**Kick-off: vertical wall printing robot**

A rental firm that serves sign-makers and event builders wants a portable machine that prints full-colour pictures, with white for dark walls, straight onto upright indoor walls in UV-curing ink. Crews change weekly, and units get dropped, leaned on and wiped with solvent. We plan 100 a year.

**Picture**
- At least 3 m wide in one set-up, on a wall 4.7 m between corners, and to within 100 mm of either side wall.
- From 400 mm to 2.0 m above the floor under a 2.8 m ceiling. Under 2.2 m, still 1.0 m high.
- At least 3.5 m² an hour on full-height pictures, cured to the touch when the machine moves on.
- The wall may bow or lean by 80 mm, and the floor may be 15 mm out of level.

**Handling**
- Under 85 kg complete. No load over 35 kg for two people, and nothing longer than 1.7 m.
- Two people set it up in an hour.
- It carries up to 0.5 kg of ink.

**Supply and safety**
- 230 V from a wall socket, 350 W.
- Emergency stop to EN ISO 13850, electrics to EN 60204-1.
- Nothing may fall when power fails, and touching the wall must not tip the machine.

**Cost**
- Works cost of 9,000 euros or less, with little money tied up in tools.

**Making**
- Our shop mills, turns, saws, welds, cuts and bends sheet, prints plastics and assembles. Regular suppliers cast, mould, extrude, forge, stamp, cut gears, coat and populate boards.

---

**What a good picture demands**

A print head covers a swath 17 mm wide. I print each swath in eight interlaced vertical strokes, so the machine steps 17 / 8 = 2.1 mm sideways between strokes. Position matters more than force. A 1 mm dip under one axle of a 490 mm wheelbase moves a head 2 m up by 1 × 2000 / 490 = 4 mm.

At 600 mm/s and 5 m/s², a 1,975 mm stroke takes 3.4 s, and the step after it 0.2 s. It prints about 1.84 m at full speed, so the rate is 1.84 × 0.0021 / 3.6 × 3600 = 3.9 m²/h.

**A track, not a free-driving base**

A steered base would save carrying rails, but it copies every floor joint into the picture. I lay a track of 1 m sections on 24 levelling feet with about 17 mm of adjustment. Wheels 125 mm in diameter run between low lips on the rails. Three sections would give 2.3 m of travel. Four give 3,316 mm.

The print unit hangs at the end of an 830 mm beam, beyond the cart's end, so it reaches close to a side wall. Beam and slider are drilled to take it at either end, for the other corner.

**Where to cut the mast**

The mast is 2,340 mm long, so it must come apart. Two equal halves travel well, but without the upper half the picture would be only about 0.67 m high. I cut it into 310, 1,428 and 602 mm. The short foot stays on the cart, and the top section stays off in low rooms. A second seat for the upper stop waits on the main section.

A round dowel and a larger diamond pin line up each joint one way round only. The seat of the guide rail is milled within 0.02 mm of the dowel holes, so rails meet within about 0.06 mm, the dowel's play included.

A brace ties the mast at 1,830 mm to the top of the cart's rear post. A 60 N push at the nozzles, 2,245 mm up, puts about 60 × 1,555 / 1,140 = 82 N sideways on its upper end. Its nut slides in the mast's slot to set the mast plumb.

**Lifting on a mast that changes length**

A toothed belt is quiet and cheap, but its loop would have to be opened at every set-up and exchanged for low rooms. A rack stays screwed to each mast section, so I use a module 1.5 rack with a 42-tooth pinion.

Carriage, print unit and ink come to an estimated 16.2 kg, or 159 N. Acceleration adds 81 N, plus the rotor's own inertia. The 0.64 N·m servo gives 0.64 × 15 × 0.89 / 0.0315 = 270 N rated and 380 N peak. At 600 mm/s it turns at 2,730 rpm. Its spring-applied brake holds 1.3 × 15 / 0.0315 = 620 N.

Two size 15 ball blocks, 60 mm apart, guide the carriage. With the unit at the far end they see (68 N × 0.38 m + 159 N × 0.077 m) / 0.06 m = 630 N, and half as much again while accelerating, which is small for blocks rated in kilonewtons.

**Stepping sideways**

A 2.1 mm step in 0.2 s needs 52 kg × 0.21 m/s² = 11 N, plus about 10 N of rolling drag. A stepper with a 25:1 gearbox and a 2:1 belt turns the far axle and is set for 100 N. Hung at the near end, the unit takes 68 × 0.395 / 0.49 = 55 N off that axle's 255 N half share, so grip allows about 200 N × 0.5 = 100 N against the 21 N needed. One full motor step is 0.04 mm at the rail. Steel stops on the end rungs meet a dog under each end of the cart.

**Following the wall without pushing over the machine**

Moving only the heads would flex ink hoses and lamp leads inside the case, so the whole unit slides 100 mm on a miniature rail. A stepper drives a screw of 4 mm lead. Its current is limited to 0.1 N·m, so it stalls at 0.1 × 2π × 0.38 / 0.004 = 60 N. I estimate that 81 N at full height would tip the machine. That is too little for a unit that gets leaned on, and a screw running at 52% instead of 38% would reach it unaided. Along the track, with the cart against an end stop, no more than about 52 kg × 9.81 m/s² × 0.245 m / 2.245 m = 56 N tips it over one axle. The travel drive's 100 N could do that if the unit met a side wall, so its limit must come down below 56 N. Before release, keepers must hold the cart down on its rails, and the track needs outriggers on the room side that withstand a person's lean. I still have to settle the force of that lean, the outriggers' reach, and stronger joints in the track to carry both: a joiner enters the next rail by only 28 mm, and a single screw holds each end of a rung.

**Ink, heat and light**

Five piezo heads sit in one heated aluminium plate. The ink tank has five closed chambers, stepped so that each level stays 14 to 26 mm below its own head. Gravity then holds the ink back without a vacuum pump. Valves shut when power goes.

An 18 W UV lamp sits above the heads and another below, so one follows the ink in each direction. Insulating spacers keep the lamps' finned sinks off the heated plate.

**Shapes that 100 a year can pay for**

The cost aim rules out moulds and casting dies. Frame, cart and beam are catalogue 30 mm profiles in 6063, sawn and drilled. Only rail and mast get extrusion dies of their own. Together they use about 1,000 m a year, and the dies put wheel lips, joiner channels and the mast's keel into the section for nothing. Rack and guide rail are pushed against the keel's milled flanks.

Boxes and covers are 1.5 mm stainless 304, laser-cut and bent. It needs no paint, and solvent does not hurt it. Bent brackets are 304 too; most thicker plates and blocks are 6061, cut or milled. The bars that couple rails and mast sections are steel, because their threads wear less than aluminium ones. Motors, gearboxes, guides, bearings, wheels, heads and supplies are bought.

**Cables and stopping**

Past the inlet, mains stays in the earthed box on the frame. One power lead and one bus lead climb the mast and reach the carriage through an energy chain. Four leads in a sleeve go on to the print unit. Their connectors are told apart by coding or colour, and the unit leaves the 48 V pin empty, so the mast's power plug does no harm there.

The stop button drops two force-guided relays in series. These cut motors, lamps and pump, close the ink valves and let the brake fall in. A separate reset button is needed before anything moves again.

**Setting up, building and servicing**

At the works, rack and guide rail are fitted once and stay on their mast sections. On site the crew joins and levels the track, sets the cart on it, stacks the mast with the braked carriage parked on its main section, screws on the upper stop, fits the brace and hooks the unit's two headed pins into keyholes. One clamp screw then holds the unit.

The tank door and side cover come off separately. The travel belt is the awkward job, because its axle must be drawn.

**Check against the brief**

- Width: met, 3.3 m. The machine sweeps about 4.2 m of wall.
- Side walls: met, under 75 mm at either end, after rehanging the unit and shifting the track for the second corner.
- Height: met. All five heads print at full speed from 336 to 2,179 mm.
- Ceilings: met. The cable arch peaks near 2.54 m. Without the top section it peaks at 1.94 m, and the picture is 1.24 m high.
- Rate: met by calculation without white, 3.9 m²/h. With white on dark walls: not shown. White must go down first, but its head can lead the colours in one direction only. Strokes of its own would halve the rate, so the stroke pattern must be worked out.
- Cure: to be tested. I estimate 320 mJ/cm² for the last drops.
- Wall: met, 100 mm of stroke. Floor: met, about 17 mm.
- Total mass: estimated at 68 kg without keepers, outriggers, stronger track joints and larger ink chambers, to be weighed with them. The model still lacks all four.
- Heaviest load: cart with frame and supply box, estimated at 28 kg, to be weighed.
- Longest piece: met, 1.54 m with its coupling bar left in.
- Set-up in an hour: to be tested.
- Drops: not shown. Transport cases aren't in the model yet, and need drop tests with the machine inside.
- Solvent: missed at the guard and spirit level, whose acrylic crazes. Both need another material.
- Ink: missed. The lift is sized for 0.5 kg, but the five chambers hold only about 190 ml, or 0.2 kg, so crews refill more often. Before release the chambers need 0.5 / 0.2 = 2.5 times their floor area at the same depth, which makes the print unit larger and heavier.
- Power: 350 W budgeted, to be measured.
- Stop and electrical standards: to be tested. Falling: met, 620 N of brake against 159 N. Tipping when it touches the wall: 60 N against an estimated 81 N, to be tested; at a side wall missed, until the travel drive's limit is lowered. Tipping when leaned on: missed, 56 N along the track is enough.
- Cost: not costed; the parts list must be priced against 9,000 euros. Stock profiles, only two dies, untooled sheet and catalogue drives serve it.

Weak spots that stay open:
- The unit's offset bends the mast sideways by about 27 N·m × (1.7 m)² / (2 × 70 GPa × 31 cm⁴) = 2 mm at the top. This repeats on every stroke, so it curves the picture slightly and does not blur it. The buyer has yet to say whether that will do.
- The travel encoder sits on the motor and cannot see a wheel slip. The free axle needs an encoder of its own.
- Colour offsets between heads need a test print to trim.

design.py (build123d, millimetres) builds the pieces and their assembly, and ends with product, the parts list, where each made piece names the folder of its shop programs. Its other words: bodies: what moves as one, the first standing still; joins: how the copies of a body hold; joints: a tree, each at 0 in the pose drawn; stops: copies that meet at the end of a range; couples: gears, screws, belts and cables; cables: drawn only; order: each copy with the way it comes from, and how far; show: about six seconds of the product at work; yearly: how many are made in a year; spec: the ratings, loads, sizes and flows of such a product; drives: what moves each axis; tools: tool points with their payload; unit: two parts of one bought reducer or screw; harnesses: wires and cables with their ends, holds and runs, cut to length; tolerances: datums, sizes and fits that matter, by piece. Part 1 of 5:

FILE: design.py
"""Vertical wall printer: a cart on a floor track, a braced mast, a rack-driven carriage and a UV inkjet unit that follows the wall.

x points away from the wall, y along the track, z up.
"""
import math
from collections import Counter
from dataclasses import dataclass, replace

from build123d import *


X, Y, Z = Vector(1, 0, 0), Vector(0, 1, 0), Vector(0, 0, 1)
BOTH = (-1, 1)

# Threads and the holes for their screws
PITCH = {3: 0.5, 4: 0.7, 5: 0.8, 6: 1.0, 8: 1.25, 10: 1.0}  # M10 is the fine thread of hose fittings
CLEARANCE = {3: 3.4, 4: 4.5, 5: 5.5, 6: 6.6}
COUNTERBORE = {3: 6, 4: 8, 5: 10, 6: 11}
SUNK_HEAD = 2.24  # ISO 10642, in diameters
DRILL_POINT = 0.3  # of a 118 degree drill, in diameters
LEAD_IN, REAMING_STOCK, BOND_GAP = 0.5, 0.2, 0.02
PUSH_FIT = 0.1  # the interference of plastic parts that are pushed on by hand

# Slotted profiles of one catalogue line on a 30 grid (only mast and rail have dies of their own); stainless sheet, bent on a radius of its thickness
GRID, HALF = 30, 15
SLOT_MOUTH, SLOT_LIP, SLOT_INSIDE, SLOT_FLANK, SLOT_FLOOR, SLOT_DEPTH = 6.2, 2.5, 12.4, 6.5, 6.8, 10
CORE_D, CORE_TAP, PROFILE_R = 5, 20, 2
CORNER_VOID_D, CORNER_VOID_AT = 4.4, 11
MIDDLE_VOID = (22.3, 14.3)
BOLT_SINK = 11  # a cap screw seats just under the slot's floor
BARREL_D, CAP_T = 14, 3
SLOT_BALL = 3.5
SHEET, PLATE = 1.5, 3
CORNER_GAP = 0.5
EDGE_BREAK = 0.2  # on cut edges that a hand meets
STANDOFF_D, STANDOFF_H, BOARD_T, BOARD_INSET = 4.2, 8, 2, 5
CLINCH_D, EAR_L, EAR_T = 4.2, 10, 2
SOCKET_D, SOCKET_FLAT, SOCKET_PLAY = 12, 5, 0.1  # M12 panel sockets

# Track; places on a rail count from its far end
GAUGE, SECTION, SECTIONS, TRACK_END = 500, 1000, 4, 2165
RAIL_W, RAIL_H = 40, 30
RAIL_WALL, RAIL_FLOOR, RAIL_WEB, LIP_W, LIP_H = 3, 6, 2, 4, 7
RIB_EDGE, RIB_H, LIP_BEVEL = 9, 9, (3, 5)
RUNG_AT, FEET_AT, FOOT_OFFSET = 35, (60, 490, 950), 2
SIGHT_SLOT, JOINER_SLOT = (972, 30, 5), (860, 78, 6)  # middle, length, width
JOINER_W, JOINER_H, JOINER_PLAY = 10, 20, 0.4
JOINER_SPAN, JOINER_SCREWS = (-122, 28), (-105, 12)  # from the joint
JOINER_NOSE, NOSE_ANGLE = 2.5, 30
TRACK_STOP, TRACK_STOP_SCREWS = (80, 30, 15), 64

# Cart
CART_X0, CART_X1, CART_L, AXLE_Z = -155, 195, 690, 115
WHEEL_D, WHEEL_W, HUB_D, WHEELBASE, WHEEL_PLAY = 125, 40, 104, 490, 0.5
TREAD_SQUASH = 0.2  # under the machine's weight
DISH_D, DISH_CORE, DISH_DEPTH, BOSS_D, BOSS_L = 94, 36, 16, 32, 10
AXLE_D, AXLE_HOLE = 15, 19
CLIP_GROOVE, CLIP_D, CLIP_T, CLIP_PLAY = 12, 23, 1.3, 0.05  # DIN 6799
KEYWAYS = {12: (4, 7.8), 14: (5, 9.3), 15: (5, 9.8)}  # DIN 6885, by the shaft: width, and reach from the axis
KEY_W, KEY_L, KEY_SEAT = KEYWAYS[AXLE_D][0], 20, 3
BEARING_FLANGE, BEARING_BOSS, BEARING_SCREWS, BEARING_RING = (67, 6.5), (36, 13), 53, (23, 18.5)  # KFL002
CART_TIES_Y = (-40, 115)
BARREL_INSET, DECK_SCREWS_X, DECK_GAP = 30, (-45, 85), 1
MAINS_STRAP_X = 150
BELT_PITCH, BELT_W, BELT_T, BELT_LINE, BELT_CENTRES = 5, 15, 1.6, 0.57, 76.15  # HTD 290-5M
MOTOR_TEETH, AXLE_TEETH, PULLEY_W, PULLEY_HUB, PULLEY_HUBS_D = 18, 36, 19, 9, (20, 38)
TRAVEL_FACE_X, PULLEY_GAP = 90, 9
BRACKET_SPAN, BRACKET_FOOT, BRACKET_SCREW, BELT_ADJUST = (-40, 31), 45, 32, (-1.5, 6)
DOG_T, DOG_W, DOG_TOE, DOG_CLEAR, DOG_TOP = 12, 36, 13, 3, 155

# Frame
FRAME_TOP, MAST_GAP = 750, 12
MAST_TIES_Z, SPACER_L, SPACER_SCREW = (340, 590, 690), 44, 13
DIAGONAL_Z, DIAGONAL_BARREL = 535, 15  # where its middle meets the front post
GUSSET, GUSSET_TOE, GUSSET_FLANGE, GUSSET_SCREWS = 130, 10, (25, 130), (75, 115)
BRACE_TOP_Z, HINGE_RISE, HINGE_BASE, TONGUE_W, HINGE_PLAY = 1830, 30, 14, 16, 0.2
BRACE_PIN_D, BRACE_PIN_COLLAR, BRACE_HOLES = 22, 28, (220, 370, 520, 670)
GUARD_X, GUARD_H, GUARD_T, GUARD_SCREWS_X = (-110, 80), 150, 5, (-80, 50)
LEVEL, LEVEL_EAR = (70, 14, 12), (11, 3)
SUPPLY_BOX, SUPPLY_BOX_X0 = (312, 70, 225), -120  # places in it count from its lower corner on the wall side
SUPPLY_BOX_SCREWS_X, SUPPLY_LID_SCREWS_X, LID_LIP = (125, 250), (110, 260), 14
SUPPLY_SOCKETS_X, SUPPLY_FITTINGS_Y, STOP_BUTTON_Z, INLET_Z = (42, 77), 35, 158, 42
INLET_BODY, INLET_SCREWS = (30, 28, 32), 40  # IEC 60320 C14
STOP_COLLAR = (22.4, 60, 1)
RESET_D, RESET_Z, RESET_BACK = 16, 203, 24
SUPPLY_24, SUPPLY_48 = (194, 55, 26), (220, 62, 31)
SUPPLY_24_AT, SUPPLY_48_AT = (132, 35), (145, 98)
BOX_EARTHS_AT, LID_EARTH_AT = ((262, 18), (278, 80)), (280, 125)
TERMINAL_L, TERMINAL_H = 20, 12
POWER_BOARD, POWER_BOARD_AT = (200, 60), (150, 167)
TRAVEL_CABLE_X = -103

# Mast
MAST_JOINTS, MAST_TOP = (470, 1898), 2500  # the main length is 303 of the rack's pitches
DOWEL_D, DIAMOND_D, DOWEL_L, DOWEL_FITS = 6, 7, 24, (-0.03, 0.03)  # tight below the joint, sliding above it
SEAT_PLACE = 0.02  # each way, from the dowel holes to the seat of the guide rail
KEEL_H, KEEL_STOCK = 3, 0.4
WINDOW_L, WINDOW_W, WINDOW_DROP = 70, 14, 50
COUPLING, COUPLING_SCREWS = (22, 14, 220), (-93, -30, 30, 93)
GUIDE_W, GUIDE_H, GUIDE_Z0, GUIDE_PITCH, GUIDE_END = 15, 12.5, 310, 60, 20
GUIDE_BLOCK, GUIDE_BLOCK_HOLES = (34, 24, 57), (26, 26)  # width, height over the rail's foot, length
RACK_W, RACK_T, RACK_TEETH, RACK_TIP_Y, RACK_SCREW_PITCH = 22, 10, (51, 303, 127), -32, 200
RACK_END_GAP, RACK_HOLE_D = 0.4, 4.8  # room to set the pitch across a joint; ISO 273 coarse
MODULE, PINION_TEETH, PRESSURE_ANGLE, BACKLASH = 1.5, 42, 20, 0.1
PINION_HUB_D, PINION_HUB_L = 30, 12
STOP_LEG, STOP_T, STOP_W, STOP_SCREWS, BUFFER = 50, 10, 16, (20, 40), 20
LOWER_STOP_Z = 315  # the print unit stays 25 over the cart and 125 over the rail
CHAIN_X, CHAIN_TOPS, CHAIN_BEND_Z = (-105, 170), (1645, 1075), 642
CHAIN_W, CHAIN_H, CHAIN_PITCH, CHAIN_SIDE, CHAIN_BAR, CHAIN_TAB = 36, 20, 20, 4, 2, 4
ANCHOR, ANCHOR_Z = (10, 45, 90), 1620
MAST_HOLDERS_Z, POST_HOLDERS_Z = (1575, 1260, 945), (430, 270)
HOLDER_H, HOLDER_OFFSET = 16, 13

# Carriage; its places count from the middle of the beam's height, on the mast's wall face
BEAM_Z, BEAM_L, BEAM_SCREWS_Y, BEAM_STRAP_Y = 1105, 830, (-130, 120), 255
CARRIAGE_T, CARRIAGE_Y, TONGUE_Y, TONGUE_Z = 12, (-142, 132), (-14, 36), (-85, 35)
LIFT_BLOCKS_Z, PINION_Z, LIFT_FACE_X = (-55, 5), -10, 25
GEAR_PLATE_T, GEAR_PLATE_H = 10, 70
ARM_Y, ARM_TOP, ARM_KNEE, ARM_TAIL, ARM_END = (-112, -100), 25, (45, 95), 16, 255
ARM_SCREWS_X = (120, 180, 240)
SWITCH, SWITCH_GAP, TRAVEL_SWITCH_GAP, GAP_SWITCH_X = (28, 16, 15), 1.5, 2, 126
PINION_GUARD_GAP, PINION_GUARD_SCREWS_X = 2, (2, 12)
BOX_X, BOX_Y, BOX_Z = (100, 325), (-245, -28), (-53, 29)
BOX_SCREWS_X = (125, 200, 275)
BUTTON_AT, AERIAL_AT, PILOT_AT = (-204, -27), (-204, 7), (-172, 7)
BUS_SOCKET_AT, POWER_SOCKET_AT, BOX_GROMMET_AT = (-95, 10), (-95, -27), (-138, -28)
BOX_VENTS, BOX_VENT, BOX_VENT_PITCH = (4, 9), (34, 4), (42, 16)
DRIVER, DRIVER_AT = (96, 70, 26), (158, -192)
RESISTOR, RESISTOR_Y = (165, 40, 20), 0
CONTROL_BOARD, CONTROL_BOARD_AT = (84, 110), (254, -176)
CHAIN_BRACKET_Z, CHAIN_BRACKET_LEG, CHAIN_WINDOW = (-88, -8), 55, (44, 14)
HANGER_T, HANGER_W, HANGER_HEAD, BEAM_DOWEL = 8, 80, (38, 68), (5, 20)
HOOK_PIN, HOOK_HEAD, HOOK_THREAD, HOOK_PLAY, KEYHOLE_L = (6, 10), (10, 4.5), 9.5, 0.05, 9  # ISO 7379
STRAP_W, STRAP_T, STRAP_REACH = 16, 1.5, 16
RISE_STRAP_Y, SLEEVE_RISE = -320, 60  # a strap on the beam's wall face aims the unit's leads upward, clear of its sliding roof

# Print unit; its places count from the middle of the nose's lower edge
UNIT_L, UNIT_W, UNIT_H, UNIT_AT = 484, 80, 162, (-436, -395, 870)
NOSE_L, NOSE_H, HEAD_PLATE_T, SPINE_T, TRAY_LIP, TRAY_LIP_X = 104, 195, 10, 8, 34, 52
COVER_X, DOOR_X, DOOR_Z, SEAM = 57, (300, 450), 22, 0.4
PANEL_TOP_SCREWS, PANEL_LOW_SCREWS, PANEL_NOSE_SCREWS = (470,), (70, 190, 304, 456), (52, 144)
COVER_TOP_SCREWS, COVER_LOW_SCREWS = (125, 215, 285), (80, 280)
DOOR_SCREWS, TRAY_TOP_SCREWS = (330, 425), (125, 230, 345, 460)
SIDE_VENTS, SIDE_VENT_D, SIDE_VENT_PITCH, SIDE_VENTS_AT = (8, 7), 4.5, (14, 11), (384, 104)
REAR_VENTS, REAR_VENT, REAR_VENT_PITCH, REAR_VENTS_AT = (4, 7), (12, 3), (7, 15), (18, 100)
LAMP_VENTS, LAMP_VENT, LAMP_VENT_PITCH, FAN_RING = 5, (28, 3.5), 7, (11, 16)
DATA_SOCKETS_AT, UNIT_BUS_SOCKET_AT, UNIT_POWER_SOCKET_AT = ((-21, 134), (-21, 70)), (-21, 19), (16, 19)
D_FLANGE, D_HOLE, D_SCREWS, D_DEPTH, D_SEAL, D_PLATE = (26, 31), 24, (19, 24), 18, 1, 3  # D-size chassis socket
HEADS, HEAD_PITCH, HEADS_Z = 5, 15, 85
HEAD_PLAY, LAMP_PLAY = 0.2, 0.4  # in the head plate's windows
HEAD_BODY, HEAD_NOSE, HEAD_SCREWS, NOZZLE_SET_BACK = (36, 38, 11), (24, 8), 48, 0.5  # the plate meets the wall first
INK_PORT_Y, DAMPER = -11, (26, 14, 10)
LAMPS_Z, LAMP_WINDOW, LAMP_SCREWS = (24, 174), (34, 18), 44
SINK, SINK_BASE, SINK_GAP, FAN, FAN_T, FAN_SCREWS = (33, 54, 30), 6, 3, 30, 10, 24
SINK_SLOTS, SINK_SLOT_W, SINK_SLOT_PITCH = 4, 3, 4.8
HEATER_Z, NOSE_SENSOR_Z = 130, 146
NOSE_BEAM, NOSE_BEAM_Y, NOSE_BEAM_SCREWS_X = (112, 8, 20), 33.5, (89, 105)
GUTTER, GUTTER_Z, WINDOW_R = (32, 9, 5), 41, 3.2
NOZZLE_CAP, CAP_SCREWS, CAP_SEAL, CAP_SEAL_RIM, CAP_SEAL_T, CAP_PARK = (76, 86), 66, (44, 84), 6, 3, (136, 112.5)
SIDE_SENSOR, SIDE_SENSOR_AT, SENSOR_GROMMET_AT = (44, 20, 46), (190, 124), (316, 124)
TANK_X, TANK_Y, TOWER_X, FILLERS_AT, FILLER_PITCH = (320, 454), (-30, 12), 366, 410, 14
TANK_END, TANK_FLOOR, TANK_ROOF, TANK_BACK, TANK_LID_T, TANK_RIM = 10, 8, 12, 4, 3, (3, 1.5)
CHAMBER_H, INK_DROP, RISER, VENT_PLUG, AIR_GALLERY_AT = 12, 26, (6, 16), (4, 6), (-1, 128)
VALVE_Y, VALVE_H, ELBOW = -22, 50, 10
INK_VALVE, LEVEL_STRIP, LEVEL_STRIP_X = (12, 28, 36), (20, 3), 372
HEAD_BOARD, HEAD_BOARD_AT, PUMP, PUMP_AT = (180, 110), (215, 83), (44, 20, 22), (335, 24)
GAP_RANGE, SCREW_RISE, LEAD, LEAD_SCREW_D = (-25, 75), 24, 4, 8
GAP_GUIDE_H, GAP_GUIDE_L, GAP_GUIDE_PITCH, GAP_BLOCK, GAP_BLOCK_HOLES = 10, 190, 40, (32, 16, 42), (25, 20)
SLIDER_X, SLIDER_W, SLIDER_GROOVE, NUT_NOTCH = (-51, 43), 40, (17, 10.5), (8, 35)
SLIDER_PLAY = 0.5  # under the beam, so that the hook pins alone set its height
NUT_D, NUT_L, NUT_SCREWS = 11, 14, 18
SCREW_BEARING = (5, 16, 5, 8.5)  # 625
FRONT_BLOCK_T, REAR_BLOCK_T, MOTOR_WALL, STRIP_W = 12, 21, 8, 15
GAP_MOTOR, GAP_MOTOR_L, GAP_MOTOR_HOLES, GAP_MOTOR_PILOT = 42, 38, 31, 22  # NEMA 17
CABLE_POST, CABLE_POST_AT = (32, 35, 32), (465, -19)
SPINE_WIRE_HOLES = ((166, 26), (378, 26))

# Cables, by their diameters
MAINS_D, BUS_D, POWER_D, TRAVEL_D, LEAD_D, SENSOR_D, SLEEVE_D = 8, 5, 6.5, 5.6, 4.4, 4.3, 12


@dataclass(frozen=True)
class Drive:
    """Catalogue sizes of a motor with its planetary gearbox."""
    side: float
    gear_length: float
    pilot: float
    face_holes: float
    square_face: bool
    shaft_d: float
    shaft_length: float
    motor_length: float
    motor_pilot: float
    motor_holes: float
    motor_shaft: float
    ratio: int


TRAVEL_DRIVE = Drive(57, 62, 38.1, 47.14, True, 12, 37, 92, 38.1, 47.14, 8, 25)  # NEMA 23
LIFT_DRIVE = Drive(60, 84, 40, 52 / math.sqrt(2), False, 14, 35, 115, 50, 70 / math.sqrt(2), 14, 15)  # 60 mm servo flange
FLAT_DEPTH = 0.8  # on the motors' shafts

# Sizes that follow from these
ROLLING_R = WHEEL_D / 2 - TREAD_SQUASH
RAIL_TOP = AXLE_Z - ROLLING_R
RAIL_Z = RAIL_TOP - RAIL_H
AXLE_L = GAUGE + RAIL_W - 2 * (LIP_W + WHEEL_PLAY)
AXLES_Y = (-WHEELBASE / 2, WHEELBASE / 2)
CART_Z = AXLE_Z + HALF
DECK_Z = CART_Z + GRID
CART_SLOTS_Z = (AXLE_Z, AXLE_Z + GRID)
MAST_X, POST_X = CART_X0 + HALF, CART_X1 - HALF
INNER_X0, INNER_X1 = CART_X0 + GRID, CART_X1 - GRID
SPAN = INNER_X1 - INNER_X0
CART_ENDS_Y = (HALF - CART_L / 2, CART_L / 2 - HALF)
TRAVEL_Y = AXLES_Y[1] - BELT_CENTRES
FRAME_Y = 2 * GRID + MAST_GAP
FRAME_SLOTS_Y = (FRAME_Y - HALF, FRAME_Y + HALF)
BRACE_Y, LIFT_SWITCH_Y = FRAME_SLOTS_Y
MAST_SPANS = tuple(zip((DECK_Z, *MAST_JOINTS), (*MAST_JOINTS, MAST_TOP)))
UPPER_STOP_Z = MAST_TOP - STOP_LEG
KEEL_Y = (RACK_TIP_Y + RACK_W, HALF - GUIDE_W / 2)
TOOTH_PITCH = MODULE * math.pi
PINION_R = MODULE * PINION_TEETH / 2
PINION_Y = RACK_TIP_Y + MODULE - PINION_R
CARRIAGE_X = -GUIDE_BLOCK[1]
BEAM_X = CARRIAGE_X - CARRIAGE_T - HALF
BOX_FLOOR = BOX_Z[0] + SHEET
INSIDE = UNIT_W / 2 - SHEET
SPINE_Z = UNIT_H - SPINE_T
SCREW_Z = UNIT_H + SCREW_RISE
SLIDER_MIDDLE = CART_X0 + BEAM_X - UNIT_AT[0]
SLIDER_H = BEAM_Z - GRID - SLIDER_PLAY - UNIT_AT[2] - UNIT_H - GAP_BLOCK[1]
REAR_BLOCK_X = SLIDER_MIDDLE + SLIDER_X[1] - GAP_RANGE[0]
LIFT_RANGE = (LOWER_STOP_Z + BUFFER - BEAM_Z - TONGUE_Z[0], UPPER_STOP_Z - BUFFER - BEAM_Z - TONGUE_Z[1])
SECTION_ENDS = [TRACK_END - k * SECTION for k in range(SECTIONS)]
RUNGS_Y = [*(y - RUNG_AT for y in SECTION_ENDS), SECTION_ENDS[-1] - SECTION + RUNG_AT]  # the last closes the near end
STOP_REACH = CART_L / 2 - GRID - DOG_W + DOG_TOE + TRACK_STOP[1] / 2
TRAVEL_RANGE = (RUNGS_Y[-1] + STOP_REACH, RUNGS_Y[0] - STOP_REACH)


# ---------------------------------------------------------------- Features that many pieces share

CUT = Mode.SUBTRACT
STANDING = (Align.CENTER, Align.CENTER, Align.MIN)
HERE = Location()


def frame(origin, z=Z, x=None):
    return Plane(origin, x_dir=x, z_dir=z).location


def point(place, p=(0, 0, 0)):
    return Vector(Vector(p).to_pnt().Transformed(place.wrapped.Transformation()))


def way(place, direction):
    return point(place, direction) - point(place)


def row(count, pitch, middle=0):
    return [middle + pitch * (k - (count - 1) / 2) for k in range(count)]


def corners(width, height, z=0):
    return [(i * width / 2, j * height / 2, z) for i in BOTH for j in BOTH]


def middle(span):
    return (span[0] + span[1]) / 2


def length(span):
    return span[1] - span[0]


def side_plane(y):
    """A sketch plane at y, with the sketch's axes along x and z."""
    return Plane.XZ.offset(-y)


@dataclass(frozen=True)
class Holes:
    """Like holes that enter at `places` and run `along`; `size` is their screw's thread."""
    d: float
    along: Vector
    depth: float
    places: list
    size: int = 0
    tap: bool = False
    blind: bool = False
    counter: float = 0
    sunk: bool = False
    reamed: bool = False

    @property
    def drill_d(self):
        if self.reamed:
            return round(self.d - REAMING_STOCK, 1)
        return round(self.d - PITCH[self.size] + 0.01, 1) if self.tap else self.d

    @property
    def drill_depth(self):
        return self.depth + 3 * PITCH[self.size] if self.tap and self.blind else self.depth

    def moved(self, place):
        return replace(self, along=way(place, self.along), places=[point(place, p) for p in self.places])

    def within(self, place):
        return self.moved(place.inverse())

    def seats(self, *places, deeper=0):
        """Where the screws' heads bear, on each of the piece's copies."""
        return [place * frame(Vector(p) + self.along * (self.counter + deeper), -self.along) for place in places or [HERE] for p in self.places]

    def mate(self, depth, blind=True):
        """The tapped holes that lie behind these clearance holes."""
        return tapped(self.size, self.along, depth, [Vector(p) + self.along * self.depth for p in self.places], blind)


def clear(size, along, depth, places, **more):
    return Holes(CLEARANCE[size], along, depth, places, size, **more)


def tapped(size, along, depth, places, blind=True):
    return Holes(size, along, depth, places, size, True, blind)


def within(place, *sets):
    return [holes.within(place) for holes in sets]


def drill(*sets):
    for holes in sets:
        r, core = holes.d / 2, holes.drill_d / 2
        mouth = [(r, 0)]
        if holes.counter:
            mouth = [(COUNTERBORE[holes.size] / 2, 0), (COUNTERBORE[holes.size] / 2, holes.counter), (r, holes.counter)]
        if holes.sunk:
            mouth = [(SUNK_HEAD * holes.size / 2, 0), (r, SUNK_HEAD * holes.size / 2 - r)]
        pilot = [(core, holes.depth), (core, holes.drill_depth)] if holes.tap and holes.blind else []
        tip = holes.drill_depth + holes.blind * DRILL_POINT * holes.drill_d
        with BuildPart() as tool:
            turned((0, 0), *mouth, (r, holes.depth), *pilot, (0, tip))
        with Locations(*[frame(p, holes.along) for p in holes.places]):
            add(tool.part, mode=CUT)


def turned(*outline, mode=Mode.ADD):
    """Revolves an outline of (radius, z) about Z."""
    with BuildSketch(Plane.XZ) as half:
        Polygon(*outline, align=None)
    revolve(half.sketch, Axis.Z, mode=mode)


def block(xs, ys, zs, mode=Mode.ADD):
    with Locations((middle(xs), middle(ys), middle(zs))):
        Box(abs(length(xs)), abs(length(ys)), abs(length(zs)), mode=mode)


def rod(d, start, along, long, mode=Mode.ADD):
    with Locations(frame(start, along)):
        Cylinder(d / 2, long, align=STANDING, mode=mode)


def bored_seat(d, start, along, deep):
    rod(d, start, along, deep, CUT)
    with Locations(frame(start, along)):
        Cone(d / 2 + LEAD_IN, d / 2, LEAD_IN, align=STANDING, mode=CUT)


def key_groove(bore, long):
    wide, top = KEYWAYS[bore]
    block((0, top), about(wide), (0, long), CUT)


def hexagon(across, z0, z1, mode=Mode.ADD):
    with BuildSketch(Plane.XY.offset(z0)) as outline:
        RegularPolygon(across / 2, 6, major_radius=False)
    extrude(outline.sketch, z1 - z0, mode=mode)


def patch(us, vs, radius=0, mode=Mode.ADD):
    """A rectangle in the open sketch, by its limits."""
    with Locations((middle(us), middle(vs))):
        if radius:
            RectangleRounded(length(us), length(vs), radius, mode=mode)
        else:
            Rectangle(length(us), length(vs), mode=mode)


def about(size, centre=0):
    return (centre - size / 2, centre + size / 2)


def inset(span, by):
    return (span[0] + by, span[1] - by)


def flange(corner, out, up, span, height, t=SHEET, wider=0):
    """A right-angle bend and its wall. `corner` lies on the line where the outer faces meet, and `span` is measured along that line."""
    along = Vector(*map(abs, out.cross(up)))
    plane = Plane(Vector(corner) + along * middle(span), x_dir=out, z_dir=out.cross(up))
    with BuildSketch(plane) as bend:
        with Locations((-2 * t, 2 * t)):
            Circle(2 * t)
            Circle(t, mode=CUT)
        patch((-2 * t, 0), (0, 2 * t), mode=Mode.INTERSECT)
    extrude(bend.sketch, length(span) / 2, both=True)
    with BuildSketch(plane) as wall:
        patch((-t, 0), (2 * t, height))
    extrude(wall.sketch, length(span) / 2 + wider, both=True)


def break_edges(panel, size, t=SHEET):
    """A panel's cut edges as the brushes leave them, broken on both sides except in the notches beside bends; a size of 0 gives the laser's blank."""
    if size:
        walls = [face for face in panel.faces() if face.area > t * face.outer_wire().length / 2]
        rims = [edge for edge, count in Counter(edge for wall in walls for edge in wall.edges()).items() if count == 1]
        bend_lines = [Axis(line) for wall in walls if wall.geom_type == GeomType.CYLINDER for line in wall.edges().filter_by(GeomType.LINE)]
        chamfer([edge for edge in rims if all((edge.center() - line.position).cross(line.direction).length > 2 * t for line in bend_lines)], size)


def slot_outline(is_open):
    half = [(SLOT_INSIDE / 2, SLOT_LIP), (SLOT_INSIDE / 2, SLOT_FLANK), (SLOT_FLOOR / 2, SLOT_DEPTH)]
    if is_open:
        half = [(SLOT_MOUTH / 2, 0), (SLOT_MOUTH / 2, SLOT_LIP), *half]
    return [(HALF - depth, w) for w, depth in half] + [(HALF - depth, -w) for w, depth in reversed(half)]


def wide_section(front="closed", back="open", edges="open"):
    """The 60 x 30 profile; the slots of its +X face, its -X face and its narrow faces are open, closed or left solid."""
    with BuildSketch() as section:
        RectangleRounded(GRID, 2 * GRID, PROFILE_R)
        Rectangle(*MIDDLE_VOID, mode=CUT)
        for end in BOTH:
            with Locations((0, end * HALF)):
                Circle(CORE_D / 2, mode=CUT)
                for angle, kind in ((0, front), (180, back), (end * 90, edges)):
                    if kind != "solid":
                        Polygon(*slot_outline(kind == "open"), align=None, rotation=angle, mode=CUT)
        with GridLocations(2 * CORNER_VOID_AT, GRID + 2 * CORNER_VOID_AT, 2, 2):
            Circle(CORNER_VOID_D / 2, mode=CUT)
    return section.sketch


def square_section():
    """The 30 x 30 profile with four closed faces."""
    with BuildSketch() as section:
        RectangleRounded(GRID, GRID, PROFILE_R)
        Circle(CORE_D / 2, mode=CUT)
        with PolarLocations(0, 4):
            Polygon(*slot_outline(False), align=None, mode=CUT)
        with GridLocations(2 * CORNER_VOID_AT, 2 * CORNER_VOID_AT, 2, 2):
            Circle(CORNER_VOID_D / 2, mode=CUT)
    return section.sketch


def core_taps(z, along, cores=(-HALF, HALF)):
    return tapped(6, along, CORE_TAP, [(0, y, z) for y in cores])


def slot_nuts(holes, slot, *places):
    """The nuts behind these holes, in a slot that runs along `slot`."""
    return [place * frame(Vector(p) + holes.along * holes.depth, -holes.along, slot) for place in places or [HERE] for p in holes.places]


def board_holes(size):
    return Holes(3.2, -Z, BOARD_T, corners(size[0] - 2 * BOARD_INSET, size[1] - 2 * BOARD_INSET, BOARD_T), 3)


def standoff_holes(size, place):
    return Holes(STANDOFF_D, Z, SHEET, [(x, y, -STANDOFF_H) for x, y, _ in board_holes(size).places]).moved(place)


def bare_board(size):
    with BuildPart() as board:
        Box(*size, BOARD_T, align=STANDING)
        drill(board_holes(size))
    return board.part


# ---------------------------------------------------------------- Track

RAILS_AT = {hand: [frame((hand * GAUGE / 2, y, RAIL_Z), -Y, X) for y in SECTION_ENDS] for hand in BOTH}
RAIL_ROOF = RAIL_H - RAIL_FLOOR - JOINER_H - JOINER_PLAY
JOINER_Y = RAIL_FLOOR + JOINER_H / 2
RUNG_L = GAUGE - RAIL_W


def rail_section():
    """A hollow rail with a channel for the joiner, a rib for the feet's threads, and a bevelled lip on its outer edge that centres and guides the wheels."""
    channel = (RAIL_WALL - RAIL_W / 2, RAIL_WALL - RAIL_W / 2 + JOINER_W + JOINER_PLAY)
    with BuildSketch() as section:
        patch(about(RAIL_W), (0, RAIL_H))
        fillet([v for v in section.vertices() if v.X < 0 or v.Y < 1], 1)
        with Locations((RAIL_W / 2 - LIP_W, RAIL_H)):
            Polygon((0, 0), (LIP_W, 0), (LIP_W, LIP_H), (LIP_BEVEL[0], LIP_H), (0, LIP_H - LIP_BEVEL[1]), align=None)
        for room, floor in ((channel, RAIL_FLOOR), ((channel[1] + RAIL_WEB, RIB_EDGE), RIB_H), ((RIB_EDGE, RAIL_W / 2 - RAIL_WALL), RAIL_WALL)):
            patch(room, (floor, RAIL_H - RAIL_ROOF), mode=CUT)
    return section.sketch


def rail_holes(hand):
    rungs = inset((0, SECTION), RUNG_AT)
    return {"rung": clear(6, hand * X, RAIL_WALL, [(-hand * RAIL_W / 2, HALF, z) for z in rungs]),
            "rung screw's head": Holes(COUNTERBORE[6], -hand * X, RAIL_W - RAIL_WALL - JOINER_W, [(hand * RAIL_W / 2, HALF, z) for z in rungs]),
            "joiner": clear(5, hand * X, RAIL_WALL, [(-hand * RAIL_W / 2, JOINER_Y, JOINER_SCREWS[1])]),
            "keys": Holes(6.8, -Y, RAIL_ROOF, [(hand * FOOT_OFFSET, RAIL_H, z) for z in FEET_AT]),
            "feet": tapped(8, Y, RIB_H, [(hand * FOOT_OFFSET, 0, z) for z in FEET_AT], False)}


def make_room_rail():
    with BuildPart() as rail:
        extrude(rail_section(), SECTION)
        drill(*rail_holes(1).values())
        with BuildSketch(Plane((FOOT_OFFSET, RAIL_H, SIGHT_SLOT[0]), x_dir=Z, z_dir=Y)):
            SlotOverall(*SIGHT_SLOT[1:])
        extrude(amount=-RAIL_ROOF, mode=CUT)
        with BuildSketch(Plane((-RAIL_W / 2, JOINER_Y, JOINER_SLOT[0]), x_dir=Z, z_dir=-X)):  # the joiner slides back for transport
            SlotOverall(*JOINER_SLOT[1:])
        extrude(amount=-RAIL_WALL, mode=CUT)
    return rail.part


def make_wall_rail():
    return mirror(make_room_rail(), Plane.YZ)


RUNGS_AT = [frame((-RUNG_L / 2, y, RAIL_Z + HALF), X, Y) for y in RUNGS_Y]
TRACK_STOPS_AT = [Pos(0, RUNGS_Y[end], RAIL_TOP) for end in (-1, 0)]
TRACK_STOP_HOLES = clear(6, -Z, TRACK_STOP[2], [(x, 0, TRACK_STOP[2]) for x in about(TRACK_STOP_SCREWS)])
RUNG_STOP_HOLES = clear(6, -Y, GRID, [(0, HALF, z) for z in about(TRACK_STOP_SCREWS, RUNG_L / 2)])  # any rung can be the last of a track
RUNG_HOLES = [core_taps(0, Z, [0]), core_taps(RUNG_L, -Z, [0]), RUNG_STOP_HOLES]


def make_rung():
    with BuildPart() as rung:
        extrude(square_section(), RUNG_L)
        drill(*RUNG_HOLES)
    return rung.part


def make_track_stop():
    """A steel bar on the last rung: a travel switch senses its top, and 9 further on the cart's dog meets its upright face."""
    with BuildPart() as bar:
        Box(*TRACK_STOP, align=STANDING)
        drill(TRACK_STOP_HOLES)
    return bar.part


JOINER_NOSE_L = JOINER_NOSE / math.tan(math.radians(NOSE_ANGLE))
JOINER_HOLES = tapped(5, X, JOINER_W, [(-JOINER_W / 2, 0, z) for z in JOINER_SCREWS], False)
JOINERS_AT = [frame((hand * (RUNG_L / 2 + RAIL_WALL + JOINER_W / 2), y, RAIL_Z + JOINER_Y), -Y, hand * X) for y in SECTION_ENDS[1:] for hand in BOTH]


def make_rail_joiner():
    """Its tapered nose finds the next rail's channel."""
    with BuildPart() as joiner:
        block(about(JOINER_W), about(JOINER_H), (JOINER_SPAN[0], JOINER_SPAN[1] - JOINER_NOSE_L))
        extrude(joiner.faces().sort_by(Axis.Z)[-1], JOINER_NOSE_L, taper=NOSE_ANGLE)
        drill(JOINER_HOLES)
    return joiner.part


# ---------------------------------------------------------------- Cart

# A butt joint's screw has its head in the crossing profile's slot, and is tightened through a key hole.
INNER_FACES = ((INNER_X0, X), (INNER_X1, -X))
CART_END_JOINTS = [(y, z) for y in CART_ENDS_Y for z in CART_SLOTS_Z]
CART_TIE_JOINTS = [(y, z) for y in CART_TIES_Y for z in CART_SLOTS_Z]


def key_holes(side, joints):
    x, inward = INNER_FACES[side]
    return Holes(5.5, inward, GRID, [Vector(x, y, z) - inward * GRID for y, z in joints])


def butt_screws(joints, sides=(0, 1)):
    return [frame(Vector(x, y, z) - inward * SLOT_LIP, -inward) for y, z in joints for x, inward in (INNER_FACES[side] for side in sides)]


def foot_bolts(x, ys):
    return clear(6, Z, 2 * GRID, [(x, y, CART_Z - GRID) for y in ys], counter=BOLT_SINK)


SIDES_AT = [frame((MAST_X, -CART_L / 2, CART_Z), Y, -X), frame((POST_X, -CART_L / 2, CART_Z), Y, X)]
POST_BOLTS = [foot_bolts(x, FRAME_SLOTS_Y) for x in (MAST_X, POST_X)]
MAST_BOLTS = foot_bolts(MAST_X, (-HALF, HALF))


def cart_side_holes(side):
    axles = replace(key_holes(side, [(y, AXLE_Z) for y in AXLES_Y]), d=AXLE_HOLE)
    return within(SIDES_AT[side], axles, key_holes(side, CART_END_JOINTS + CART_TIE_JOINTS), POST_BOLTS[side], *([] if side else [MAST_BOLTS]))


def make_cart_side(side):
    with BuildPart() as member:
        extrude(wide_section(), CART_L)
        drill(*cart_side_holes(side))
    return member.part


CART_ENDS_AT = [frame((INNER_X0, y, CART_Z), X, end * Y) for end, y in zip(BOTH, CART_ENDS_Y)]
CART_END_BARRELS = Holes(BARREL_D, -X, GRID, [(HALF, y, z) for y in (-HALF, HALF) for z in inset((0, SPAN), BARREL_INSET)])
CART_END_HOLES = [CART_END_BARRELS, *(clear(6, along, BARREL_INSET + 12, [(0, -HALF, z), (0, HALF, z)], blind=True) for z, along in ((0, Z), (SPAN, -Z)))]


def make_cart_end():
    with BuildPart() as member:
        extrude(wide_section(), SPAN)
        drill(*CART_END_HOLES)
    return member.part


DOGS_AT = [Rot(0, 0, turn) * Pos(0, CART_L / 2 - GRID, 0) for turn in (180, 0)]
DOG_BOLTS = clear(6, Y, DOG_W, [(0, -DOG_W, z) for z in CART_SLOTS_Z])
SWITCH_HOLES = clear(3, -Z, SWITCH[2], [(x, 0, SWITCH[2]) for x in about(14)], counter=5)
SWITCH_ON_DOG = frame((-DOG_T / 2, -SWITCH[0] / 2, RAIL_TOP + TRACK_STOP[2] + TRAVEL_SWITCH_GAP + SWITCH[1] / 2), -X, Y)
DOG_HOLES = [DOG_BOLTS, SWITCH_HOLES.mate(DOG_T, False).moved(SWITCH_ON_DOG)]


def make_stop_dog(stock=0):
    """Hangs inside each end of the cart; its toe passes over the rungs and meets the track stop."""
    with BuildPart() as dog:
        with BuildSketch(Plane.YZ) as outline:
            patch((-DOG_W, stock), (RAIL_TOP + TRACK_STOP[2] + DOG_CLEAR, DOG_TOP))
            patch((-DOG_W, DOG_TOE - DOG_W), (RAIL_TOP + DOG_CLEAR, DOG_TOP))
            fillet([v for v in outline.vertices() if v.X < -1], 2)
        extrude(amount=DOG_T / 2, both=True)
        drill(*DOG_HOLES)
    return dog.part


CROSS_MEMBERS_AT = [*(frame((INNER_X0, y, CART_Z), X, -Y) for y in CART_TIES_Y),
                    frame((INNER_X0, BRACE_Y, DECK_Z + GRID), X, Y), frame((INNER_X0, FRAME_Y, FRAME_TOP - HALF), X, Z)]
CROSS_MEMBER_HOLES = [core_taps(0, Z), core_taps(SPAN, -Z)]


def make_cross_member():
    with BuildPart() as member:
        extrude(wide_section(), SPAN)
        drill(*CROSS_MEMBER_HOLES)
    return member.part


DECK_AT = Pos(0, 0, DECK_Z)
DECK_BEARERS = ((CART_ENDS_Y[0], CART_TIES_Y[0]), (CART_TIES_Y[1], CART_ENDS_Y[1]))
DECK_HOLES = [clear(5, -Z, SHEET, [(x, y, SHEET) for y in bearers for x in DECK_SCREWS_X]) for bearers in DECK_BEARERS]
MAINS_STRAP_HOLE = clear(5, -Z, SHEET, [(MAINS_STRAP_X, CART_ENDS_Y[0], SHEET)])
DECK_GROMMET_HOLE = Holes(TRAVEL_D + 4.4, -Z, SHEET, [(TRAVEL_CABLE_X, TRAVEL_Y, SHEET)])


def make_deck(far, edge=EDGE_BREAK):
    with BuildPart() as deck:
        with BuildSketch():
            patch(inset((INNER_X0, INNER_X1), DECK_GAP), inset(DECK_BEARERS[far], PROFILE_R - HALF), 2)
        extrude(amount=SHEET)
        break_edges(deck, edge)
        drill(DECK_HOLES[far], DECK_GROMMET_HOLE if far else MAINS_STRAP_HOLE)
    return deck.part


AXLES_AT = [Pos(0, y, AXLE_Z) for y in AXLES_Y]
KEYS_X = [*about(AXLE_L - WHEEL_W - BOSS_L), TRAVEL_FACE_X + PULLEY_GAP + (PULLEY_W + PULLEY_HUB) / 2]  # both wheels, and the pulley
CLIP_AT = WHEEL_W + BOSS_L  # from the axle's end: each wheel is pushed home against a clip, which sets the gauge


def make_axle():
    with BuildPart() as axle:
        rod(AXLE_D, (-AXLE_L / 2, 0, 0), X, AXLE_L)
        chamfer(axle.edges().filter_by(GeomType.CIRCLE), 0.5)
        with BuildSketch(Plane.XY.offset(AXLE_D / 2)):
            with Locations(*[(x, 0) for x in KEYS_X]):
                SlotOverall(KEY_L, KEY_W)
        extrude(amount=-KEY_SEAT, mode=CUT)
        with BuildSketch(*[Plane((end * (AXLE_L / 2 - CLIP_AT), 0, 0), z_dir=-end * X) for end in BOTH]):
            Circle(AXLE_D)
            Circle(CLIP_GROOVE / 2, mode=CUT)
        extrude(amount=CLIP_T + CLIP_PLAY, mode=CUT)
    return axle.part


BEARINGS_AT = [frame((x, y, AXLE_Z), inward, -Z) for y in AXLES_Y for x, inward in INNER_FACES]


def set_screw_hole(outside, z, size=5):
    return tapped(size, X, outside / 2, [(-outside / 2, 0, z)], False)


def stepped(bore, *steps):
    """The outline of a bush whose (diameter, length) steps fall along Z, with its ends chamfered."""
    outline, z = [(bore / 2, 0.5), (bore / 2 + 0.5, 0), (steps[0][0] / 2 - 0.5, 0)], 0
    for d, long in steps:
        outline += [(d / 2, z or 0.5), (d / 2, z + long - 0.5), (d / 2 - 0.5, z + long)]
        z += long
    return [*outline, (bore / 2 + 0.5, z), (bore / 2, z - 0.5)]


TRAVEL_AT = frame((TRAVEL_FACE_X, TRAVEL_Y, AXLE_Z), X, -Z)  # level with the axle, so that both runs of the belt pass between the gearbox's screws
BRACKET_REACH = TRAVEL_Y - CART_TIES_Y[1] - HALF
BRACKET_FOOT_HOLES = clear(5, -Y, PLATE, [(AXLE_Z - z, PLATE - BRACKET_REACH, BRACKET_SCREW) for z in CART_SLOTS_Z])
BRACKET_FACE_HOLES = clear(5, -Z, PLATE, corners(TRAVEL_DRIVE.face_holes, TRAVEL_DRIVE.face_holes, PLATE))


def make_motor_bracket():
    """The gearbox slides in slots: toward the axle to take the belt, and back to tension it."""
    with BuildPart() as bracket:
        with BuildSketch():
            patch(BRACKET_SPAN, (2 * PLATE - BRACKET_REACH, BRACKET_SPAN[1] + BELT_ADJUST[1]))
            with Locations((0, middle(BELT_ADJUST))):
                SlotCenterToCenter(length(BELT_ADJUST), TRAVEL_DRIVE.pilot + 0.4, rotation=90, mode=CUT)
                with Locations(*[p[:2] for p in BRACKET_FACE_HOLES.places]):
                    SlotCenterToCenter(length(BELT_ADJUST), BRACKET_FACE_HOLES.d, rotation=90, mode=CUT)
        extrude(amount=PLATE)
        flange((0, -BRACKET_REACH, 0), -Y, Z, BRACKET_SPAN, BRACKET_FOOT, PLATE)
        drill(BRACKET_FOOT_HOLES)
    return bracket.part


# ---------------------------------------------------------------- Frame and brace

POST_L = FRAME_TOP - DECK_Z
POSTS_AT = [frame((MAST_X, FRAME_Y, DECK_Z), Z, -X), frame((POST_X, FRAME_Y, DECK_Z), Z, X)]
FRAME_JOINTS = [(BRACE_Y, z) for z in about(GRID, DECK_Z + GRID)] + [(y, FRAME_TOP - HALF) for y in FRAME_SLOTS_Y]
DIAGONAL_JOINTS = [[(y, z) for y in FRAME_SLOTS_Y] for z in (DIAGONAL_Z - DIAGONAL_BARREL, DIAGONAL_Z - SPAN + DIAGONAL_BARREL)]
MAST_TIE_HOLES = clear(6, -Y, 2 * GRID, [(MAST_X, FRAME_Y + GRID, z) for z in MAST_TIES_Z], counter=BOLT_SINK)
HOME_FLAG_HOLE = clear(6, X, SLOT_LIP, [(CART_X0, LIFT_SWITCH_Y, BEAM_Z + LIFT_RANGE[0] + 3)])


def post_holes(side):
    own = [tapped(6, -Z, CORE_TAP, [(POST_X, BRACE_Y, FRAME_TOP)])] if side else [MAST_TIE_HOLES, HOME_FLAG_HOLE]
    return [core_taps(0, Z), *within(POSTS_AT[side], key_holes(side, FRAME_JOINTS + DIAGONAL_JOINTS[side]), *own)]


def make_post(side):
    with BuildPart() as post:
        extrude(wide_section(), POST_L)
        drill(*post_holes(side))
    return post.part


DIAGONAL_L = SPAN * math.sqrt(2)
DIAGONAL_AT = frame((INNER_X0, FRAME_Y, DIAGONAL_Z), X - Z, X + Z)
DIAGONAL_NUTS_AT = [frame(Vector(x, y, z) + inward * DIAGONAL_BARREL, inward, Y * (y - FRAME_Y)) for (x, inward), joints in zip(INNER_FACES, DIAGONAL_JOINTS) for y, z in joints]
DIAGONAL_HOLES = within(DIAGONAL_AT, Holes(BARREL_D, Y, 2 * GRID, [nut.position - Y * HALF for nut in DIAGONAL_NUTS_AT[::2]]),
                        *(clear(6, inward, DIAGONAL_BARREL + 9, [(x, y, z) for y, z in joints], blind=True) for (x, inward), joints in zip(INNER_FACES, DIAGONAL_JOINTS)))


def smooth_section():
    return wide_section("closed", "closed", "closed")


def make_diagonal():
    with BuildPart() as diagonal:
        extrude(Pos(0, 0, -GRID) * smooth_section(), DIAGONAL_L + 2 * GRID)
        split(bisect_by=Plane((0, 0, 0), z_dir=X + Z))  # mitres in place of angle pieces
        split(bisect_by=Plane((0, 0, DIAGONAL_L), z_dir=-X - Z))
        drill(*DIAGONAL_HOLES)
    return diagonal.part


GUSSETS_AT = [frame((CART_X1, FRAME_Y - GRID, DECK_Z), -X, -Y), frame((CART_X1, FRAME_Y + GRID, DECK_Z), -X, Z)]
GUSSET_HOLES = [clear(5, -Y, PLATE, [(s, PLATE, HALF) for s in GUSSET_SCREWS]), clear(5, -X, PLATE, [(PLATE, s, HALF) for s in GUSSET_SCREWS])]


def make_gusset():
    root = 2 * PLATE
    with BuildPart() as gusset:
        with BuildSketch():
            Polygon((root, root), (GUSSET, root), (GUSSET, GUSSET_TOE), (GUSSET_TOE, GUSSET), (root, GUSSET), align=None)
        extrude(amount=PLATE)
        for out in (-X, -Y):
            flange((0, 0, 0), out, Z, GUSSET_FLANGE, GRID - 2, PLATE)
        drill(*GUSSET_HOLES)
    return gusset.part


SPACERS_AT = [Pos(MAST_X, GRID, z) for z in MAST_TIES_Z]
SPACER_HOLE = clear(6, Y, MAST_GAP, [(0, 0, 0)])
SPACER_FIXING = clear(5, Y, MAST_GAP, [(0, 0, SPACER_SCREW)], sunk=True)  # it stays on the post when the mast comes down


def make_mast_spacer():
    with BuildPart() as spacer:
        block(about(GRID), (0, MAST_GAP), about(SPACER_L))
        drill(SPACER_HOLE, SPACER_FIXING)
    return spacer.part


BRACE_FOOT, BRACE_TOP = Vector(POST_X, BRACE_Y, FRAME_TOP + HINGE_RISE), Vector(MAST_X, BRACE_Y, BRACE_TOP_Z)
BRACE_WAY = (BRACE_TOP - BRACE_FOOT).normalized()
BRACE_L = (BRACE_TOP - BRACE_FOOT).length - 2 * HINGE_RISE
BRACE_AT = frame(BRACE_FOOT + BRACE_WAY * HINGE_RISE, BRACE_WAY, Y.cross(BRACE_WAY))
BRACE_DRILLING = [core_taps(0, Z, [0]), core_taps(BRACE_L, -Z, [0]), Holes(5.5, Y, SLOT_LIP, [(0, -HALF, BRACE_L - z) for z in BRACE_HOLES])]
FORK_AT = Pos(POST_X, BRACE_Y, FRAME_TOP)
TONGUE_AT, BRACE_HEAD_AT = BRACE_AT * Rot(0, 180, 0), BRACE_AT * Pos(0, 0, BRACE_L)
BRACE_PIN_AT = BRACE_HEAD_AT * frame((0, -HALF - MAST_GAP, HINGE_RISE), Y, X)
KNUCKLE_H, KNUCKLE_FLOOR, KNUCKLE_R = HINGE_RISE + 14, 7, 8
CHEEK = (GRID - TONGUE_W - HINGE_PLAY) / 2
KNUCKLE_BOLT = clear(6, -Z, KNUCKLE_H, [(0, 0, KNUCKLE_H)], counter=KNUCKLE_H - KNUCKLE_FLOOR)
FORK_BOLT = clear(6, -Z, HINGE_BASE, [(0, 0, HINGE_BASE)], counter=HINGE_BASE - KNUCKLE_FLOOR)
FORK_PIVOT = clear(6, Y, CHEEK, [(0, -HALF, HINGE_RISE)])
FORK_HOLES = [FORK_BOLT, FORK_PIVOT, tapped(6, -Y, CHEEK, [(0, HALF, HINGE_RISE)], False)]
TONGUE_HOLES = [KNUCKLE_BOLT, Holes(6.1, -Y, TONGUE_W, [(0, TONGUE_W / 2, HINGE_RISE)])]
BRACE_LOCK = clear(6, -X, HALF, [(HALF, 0, HINGE_RISE)], sunk=True)
BRACE_PIN_STEPS = ((BRACE_PIN_COLLAR, MAST_GAP), (BRACE_PIN_D - 0.1, GRID))
BRACE_PIN_BOLT = clear(6, -Z, MAST_GAP + GRID, [(0, 0, MAST_GAP + GRID)], counter=6.5)
BRACE_PIN_LOCK = tapped(6, -X, BRACE_PIN_D / 2 - 1, [(BRACE_PIN_D / 2, 0, MAST_GAP + HALF)], False)


def make_long_brace():
    with BuildPart() as brace:
        extrude(square_section(), BRACE_L)
        drill(*BRACE_DRILLING)
    return brace.part


def knuckle_outline(radius):
    """The side of a block that continues the square profile, with its free end rounded."""
    with BuildSketch(Plane.XZ) as outline:
        patch(about(GRID), (0, KNUCKLE_H))
        fillet(outline.vertices().group_by(Axis.Y)[-1], radius)
    return outline.sketch

def make_brace_fork():
    with BuildPart() as fork:
        extrude(knuckle_outline(KNUCKLE_R), HALF, both=True)
        block(about(GRID), about(TONGUE_W + HINGE_PLAY), (HINGE_BASE, KNUCKLE_H), CUT)
        drill(*FORK_HOLES)
    return fork.part


def make_brace_tongue():
    with BuildPart() as tongue:
        extrude(knuckle_outline(KNUCKLE_R), HALF, both=True)
        for side in BOTH:
            block(about(GRID), (side * TONGUE_W / 2, side * HALF), (HINGE_BASE, KNUCKLE_H), CUT)
        drill(*TONGUE_HOLES)
    return tongue.part


def make_brace_head():
    with BuildPart() as head:
        extrude(knuckle_outline(KNUCKLE_R / 2), HALF, both=True)
        bored_seat(BRACE_PIN_D, (0, -HALF, HINGE_RISE), Y, GRID)
        drill(KNUCKLE_BOLT, BRACE_LOCK)
    return head.part


def make_brace_pin():
    with BuildPart() as pin:
        turned(*stepped(BRACE_PIN_BOLT.d, *BRACE_PIN_STEPS))
        drill(BRACE_PIN_BOLT, BRACE_PIN_LOCK)
    return pin.part


GUARD_AT = frame((0, FRAME_Y - GRID, FRAME_TOP - HALF), -Y, X)
GUARD_HOLES = clear(5, -Z, GUARD_T, [(x, 0, GUARD_T) for x in GUARD_SCREWS_X])


def make_guard():
    """Keeps the chain off the plugs."""
    with BuildPart() as guard:
        with BuildSketch():
            patch(GUARD_X, (-12, GUARD_H - 12), 8)
        extrude(amount=GUARD_T)
        drill(GUARD_HOLES)
    return guard.part


SUPPLY = Pos(SUPPLY_BOX_X0, FRAME_Y + GRID, FRAME_TOP - SUPPLY_BOX[2])
SUPPLIES = {24: (SUPPLY_24, frame((SUPPLY_24_AT[0], SHEET, SUPPLY_24_AT[1]), Y, X)), 48: (SUPPLY_48, frame((SUPPLY_48_AT[0], SHEET, SUPPLY_48_AT[1]), Y, X))}
POWER_BOARD_IN = frame((POWER_BOARD_AT[0], STANDOFF_H, POWER_BOARD_AT[1]), Y, X)
SUPPLY_SOCKETS_IN = [frame((x, SUPPLY_FITTINGS_Y, SUPPLY_BOX[2]), Z, X) for x in SUPPLY_SOCKETS_X]
STOP_BUTTON_IN, RESET_IN, INLET_IN = (frame((SUPPLY_BOX[0], SUPPLY_FITTINGS_Y, z), X, Y) for z in (STOP_BUTTON_Z, RESET_Z, INLET_Z))
CAP_IN = frame((CAP_PARK[0], SUPPLY_BOX[1] + 2 * SHEET, CAP_PARK[1]), Y, X)
CAP_HOLES = clear(3, -Z, SHEET, [(x, 0, SHEET) for x in about(CAP_SCREWS)])
SUPPLY_GROMMET_IN = frame((TRAVEL_CABLE_X - SUPPLY_BOX_X0, SUPPLY_FITTINGS_Y, 0), -Z)
EARTH_STUDS_IN = [*(frame((x, 0, z), Y) for x, z in BOX_EARTHS_AT), frame((LID_EARTH_AT[0], SUPPLY_BOX[1] + 2 * SHEET, LID_EARTH_AT[1]), -Y)]
EARTH_HOLES = [Holes(4, Z, SHEET, [(0, 0, 0)]).moved(place) for place in EARTH_STUDS_IN]
SUPPLY_TOP_HOLES = clear(5, -Y, SHEET, [(x, SHEET, SUPPLY_BOX[2] - HALF) for x in SUPPLY_BOX_SCREWS_X])
SUPPLY_POST_HOLE = clear(5, -Y, SHEET, [(POST_X - SUPPLY_BOX_X0, SHEET, SUPPLY_48_AT[1])])
SUPPLY_LID_HOLES = [clear(3, along, SHEET, [(x, SUPPLY_BOX[1] - LID_LIP / 2, z) for x in SUPPLY_LID_SCREWS_X]) for z, along in ((-SHEET, Z), (SUPPLY_BOX[2] + SHEET, -Z))]
INLET_HOLES = clear(3, -Z, 3, [(x, 0, 3) for x in about(INLET_SCREWS)])


def ear_holes(size, screw=3):
    """The two holes in the low ears of a supply, a driver, a resistor or a pump."""
    return clear(screw, -Z, EAR_T, [(end * (size[0] / 2 - screw - 1), end * (size[1] / 2 - 5), EAR_T) for end in BOTH])


def panel_hole(d, place):
    return Holes(d, -Z, SHEET, [(0, 0, 0)]).moved(place)


def socket_holes(*places):
    """Each has a flat, which keeps its socket from turning."""
    with BuildSketch(*map(Plane, places)) as holes:
        Circle(SOCKET_D / 2 + SOCKET_PLAY)
        patch((SOCKET_FLAT + SOCKET_PLAY, SOCKET_D), about(SOCKET_D), mode=CUT)
    extrude(holes.sketch, -SHEET, mode=CUT)


def sheet_holes(holes, place=HERE, d=CLINCH_D):
    """The holes in the sheet behind these: for clinch nuts, unless another size is given."""
    return Holes(d, holes.along, SHEET, holes.mate(SHEET).places).moved(place)


def stud_holes(size, place):
    return sheet_holes(ear_holes(size), place, 3)


SUPPLY_CLINCHES = [*map(sheet_holes, SUPPLY_LID_HOLES), sheet_holes(INLET_HOLES, INLET_IN)]
SUPPLY_STUDS = [stud_holes(size, place) for size, place in SUPPLIES.values()]


def make_supply_box(edge=EDGE_BREAK):
    wide, deep, high = SUPPLY_BOX
    xs, zs = inset((0, wide), 2 * SHEET), inset((0, high), 2 * SHEET)
    with BuildPart() as box:
        block(xs, (0, SHEET), zs)
        flange((0, 0, 0), -Z, Y, xs, deep, wider=2 * SHEET)
        flange((0, 0, high), Z, Y, xs, deep, wider=2 * SHEET)
        flange((0, 0, 0), -X, Y, zs, deep, wider=SHEET - CORNER_GAP)
        flange((wide, 0, 0), X, Y, zs, deep, wider=SHEET - CORNER_GAP)
        with BuildSketch(Plane(INLET_IN)):
            RectangleRounded(INLET_BODY[1] + 0.6, INLET_BODY[2] + 0.6, 1)
        extrude(amount=-SHEET, mode=CUT)
        break_edges(box, edge)
        drill(SUPPLY_TOP_HOLES, SUPPLY_POST_HOLE, *SUPPLY_CLINCHES, *SUPPLY_STUDS, standoff_holes(POWER_BOARD, POWER_BOARD_IN), panel_hole(22.4, STOP_BUTTON_IN),
              panel_hole(RESET_D + 0.2, RESET_IN), panel_hole(DECK_GROMMET_HOLE.d, SUPPLY_GROMMET_IN), *EARTH_HOLES[:2])
        socket_holes(*SUPPLY_SOCKETS_IN)
    return box.part


def make_supply_lid(edge=EDGE_BREAK):
    wide, deep, high = SUPPLY_BOX
    face = deep + 2 * SHEET
    with BuildPart() as lid:
        with BuildSketch(side_plane(face)):
            patch((0, wide), inset((0, high), SHEET))
            with Locations(CAP_PARK):
                with GridLocations(12, 130, 12, 2):
                    SlotOverall(40, 3, rotation=90, mode=CUT)  # vents
        extrude(amount=SHEET)
        flange((0, face, -SHEET), -Z, -Y, (0, wide), LID_LIP + SHEET)
        flange((0, face, high + SHEET), Z, -Y, (0, wide), LID_LIP + SHEET)
        break_edges(lid, edge)
        drill(*SUPPLY_LID_HOLES, EARTH_HOLES[2], sheet_holes(CAP_HOLES, CAP_IN))
    return lid.part


def make_power_board():
    return bare_board(POWER_BOARD)


# ---------------------------------------------------------------- Mast

MASTS_AT = [Pos(MAST_X, 0, z0) for z0, _ in MAST_SPANS]
GUIDE_SPANS = [(max(z0, GUIDE_Z0), min(z1, UPPER_STOP_Z - 5)) for z0, z1 in MAST_SPANS]
RACK_SPANS = [[MAST_JOINTS[0] + (sum(RACK_TEETH[:end]) - RACK_TEETH[0]) * TOOTH_PITCH for end in (k, k + 1)] for k in range(len(RACK_TEETH))]
GUIDES_AT = [frame((CART_X0, HALF, z0), -X, Z) for z0, _ in GUIDE_SPANS]
RACKS_AT = [Pos(CART_X0, RACK_TIP_Y + MODULE, z0) for z0, _ in RACK_SPANS]
# The last seat takes the upper stop in a low room, where the top length is left off.
STOP_SEATS = [frame((CART_X0 - KEEL_H, middle(KEEL_Y), z), side * Y, -X) for z, side in ((LOWER_STOP_Z, -1), (UPPER_STOP_Z, 1), (MAST_JOINTS[1] - STOP_LEG, 1))]
STOPS_AT = STOP_SEATS[:2]
STOP_HOLES = clear(4, -X, STOP_T, [(STOP_T, y, 0) for y in STOP_SCREWS])
STOP_TAPS = STOP_HOLES.mate(KEEL_H + HALF - MIDDLE_VOID[0] / 2, False)
BUFFER_HOLE = tapped(6, Y, STOP_T, [(CARRIAGE_T / 2 - CARRIAGE_X - KEEL_H, 0, 0)], False)
COUPLINGS_AT = [Pos(MAST_X, (COUPLING[1] - MIDDLE_VOID[1]) / 2, z) for z in MAST_JOINTS]
MAST_WEB = GRID - MIDDLE_VOID[1] / 2
COUPLING_BOLTS = clear(6, Y, MAST_WEB, [(MAST_X, -GRID, z + s) for z in MAST_JOINTS for s in COUPLING_SCREWS], counter=BOLT_SINK)
COUPLING_HOLES = tapped(6, -Y, COUPLING[1], [(0, COUPLING[1] / 2, z) for z in COUPLING_SCREWS], False)
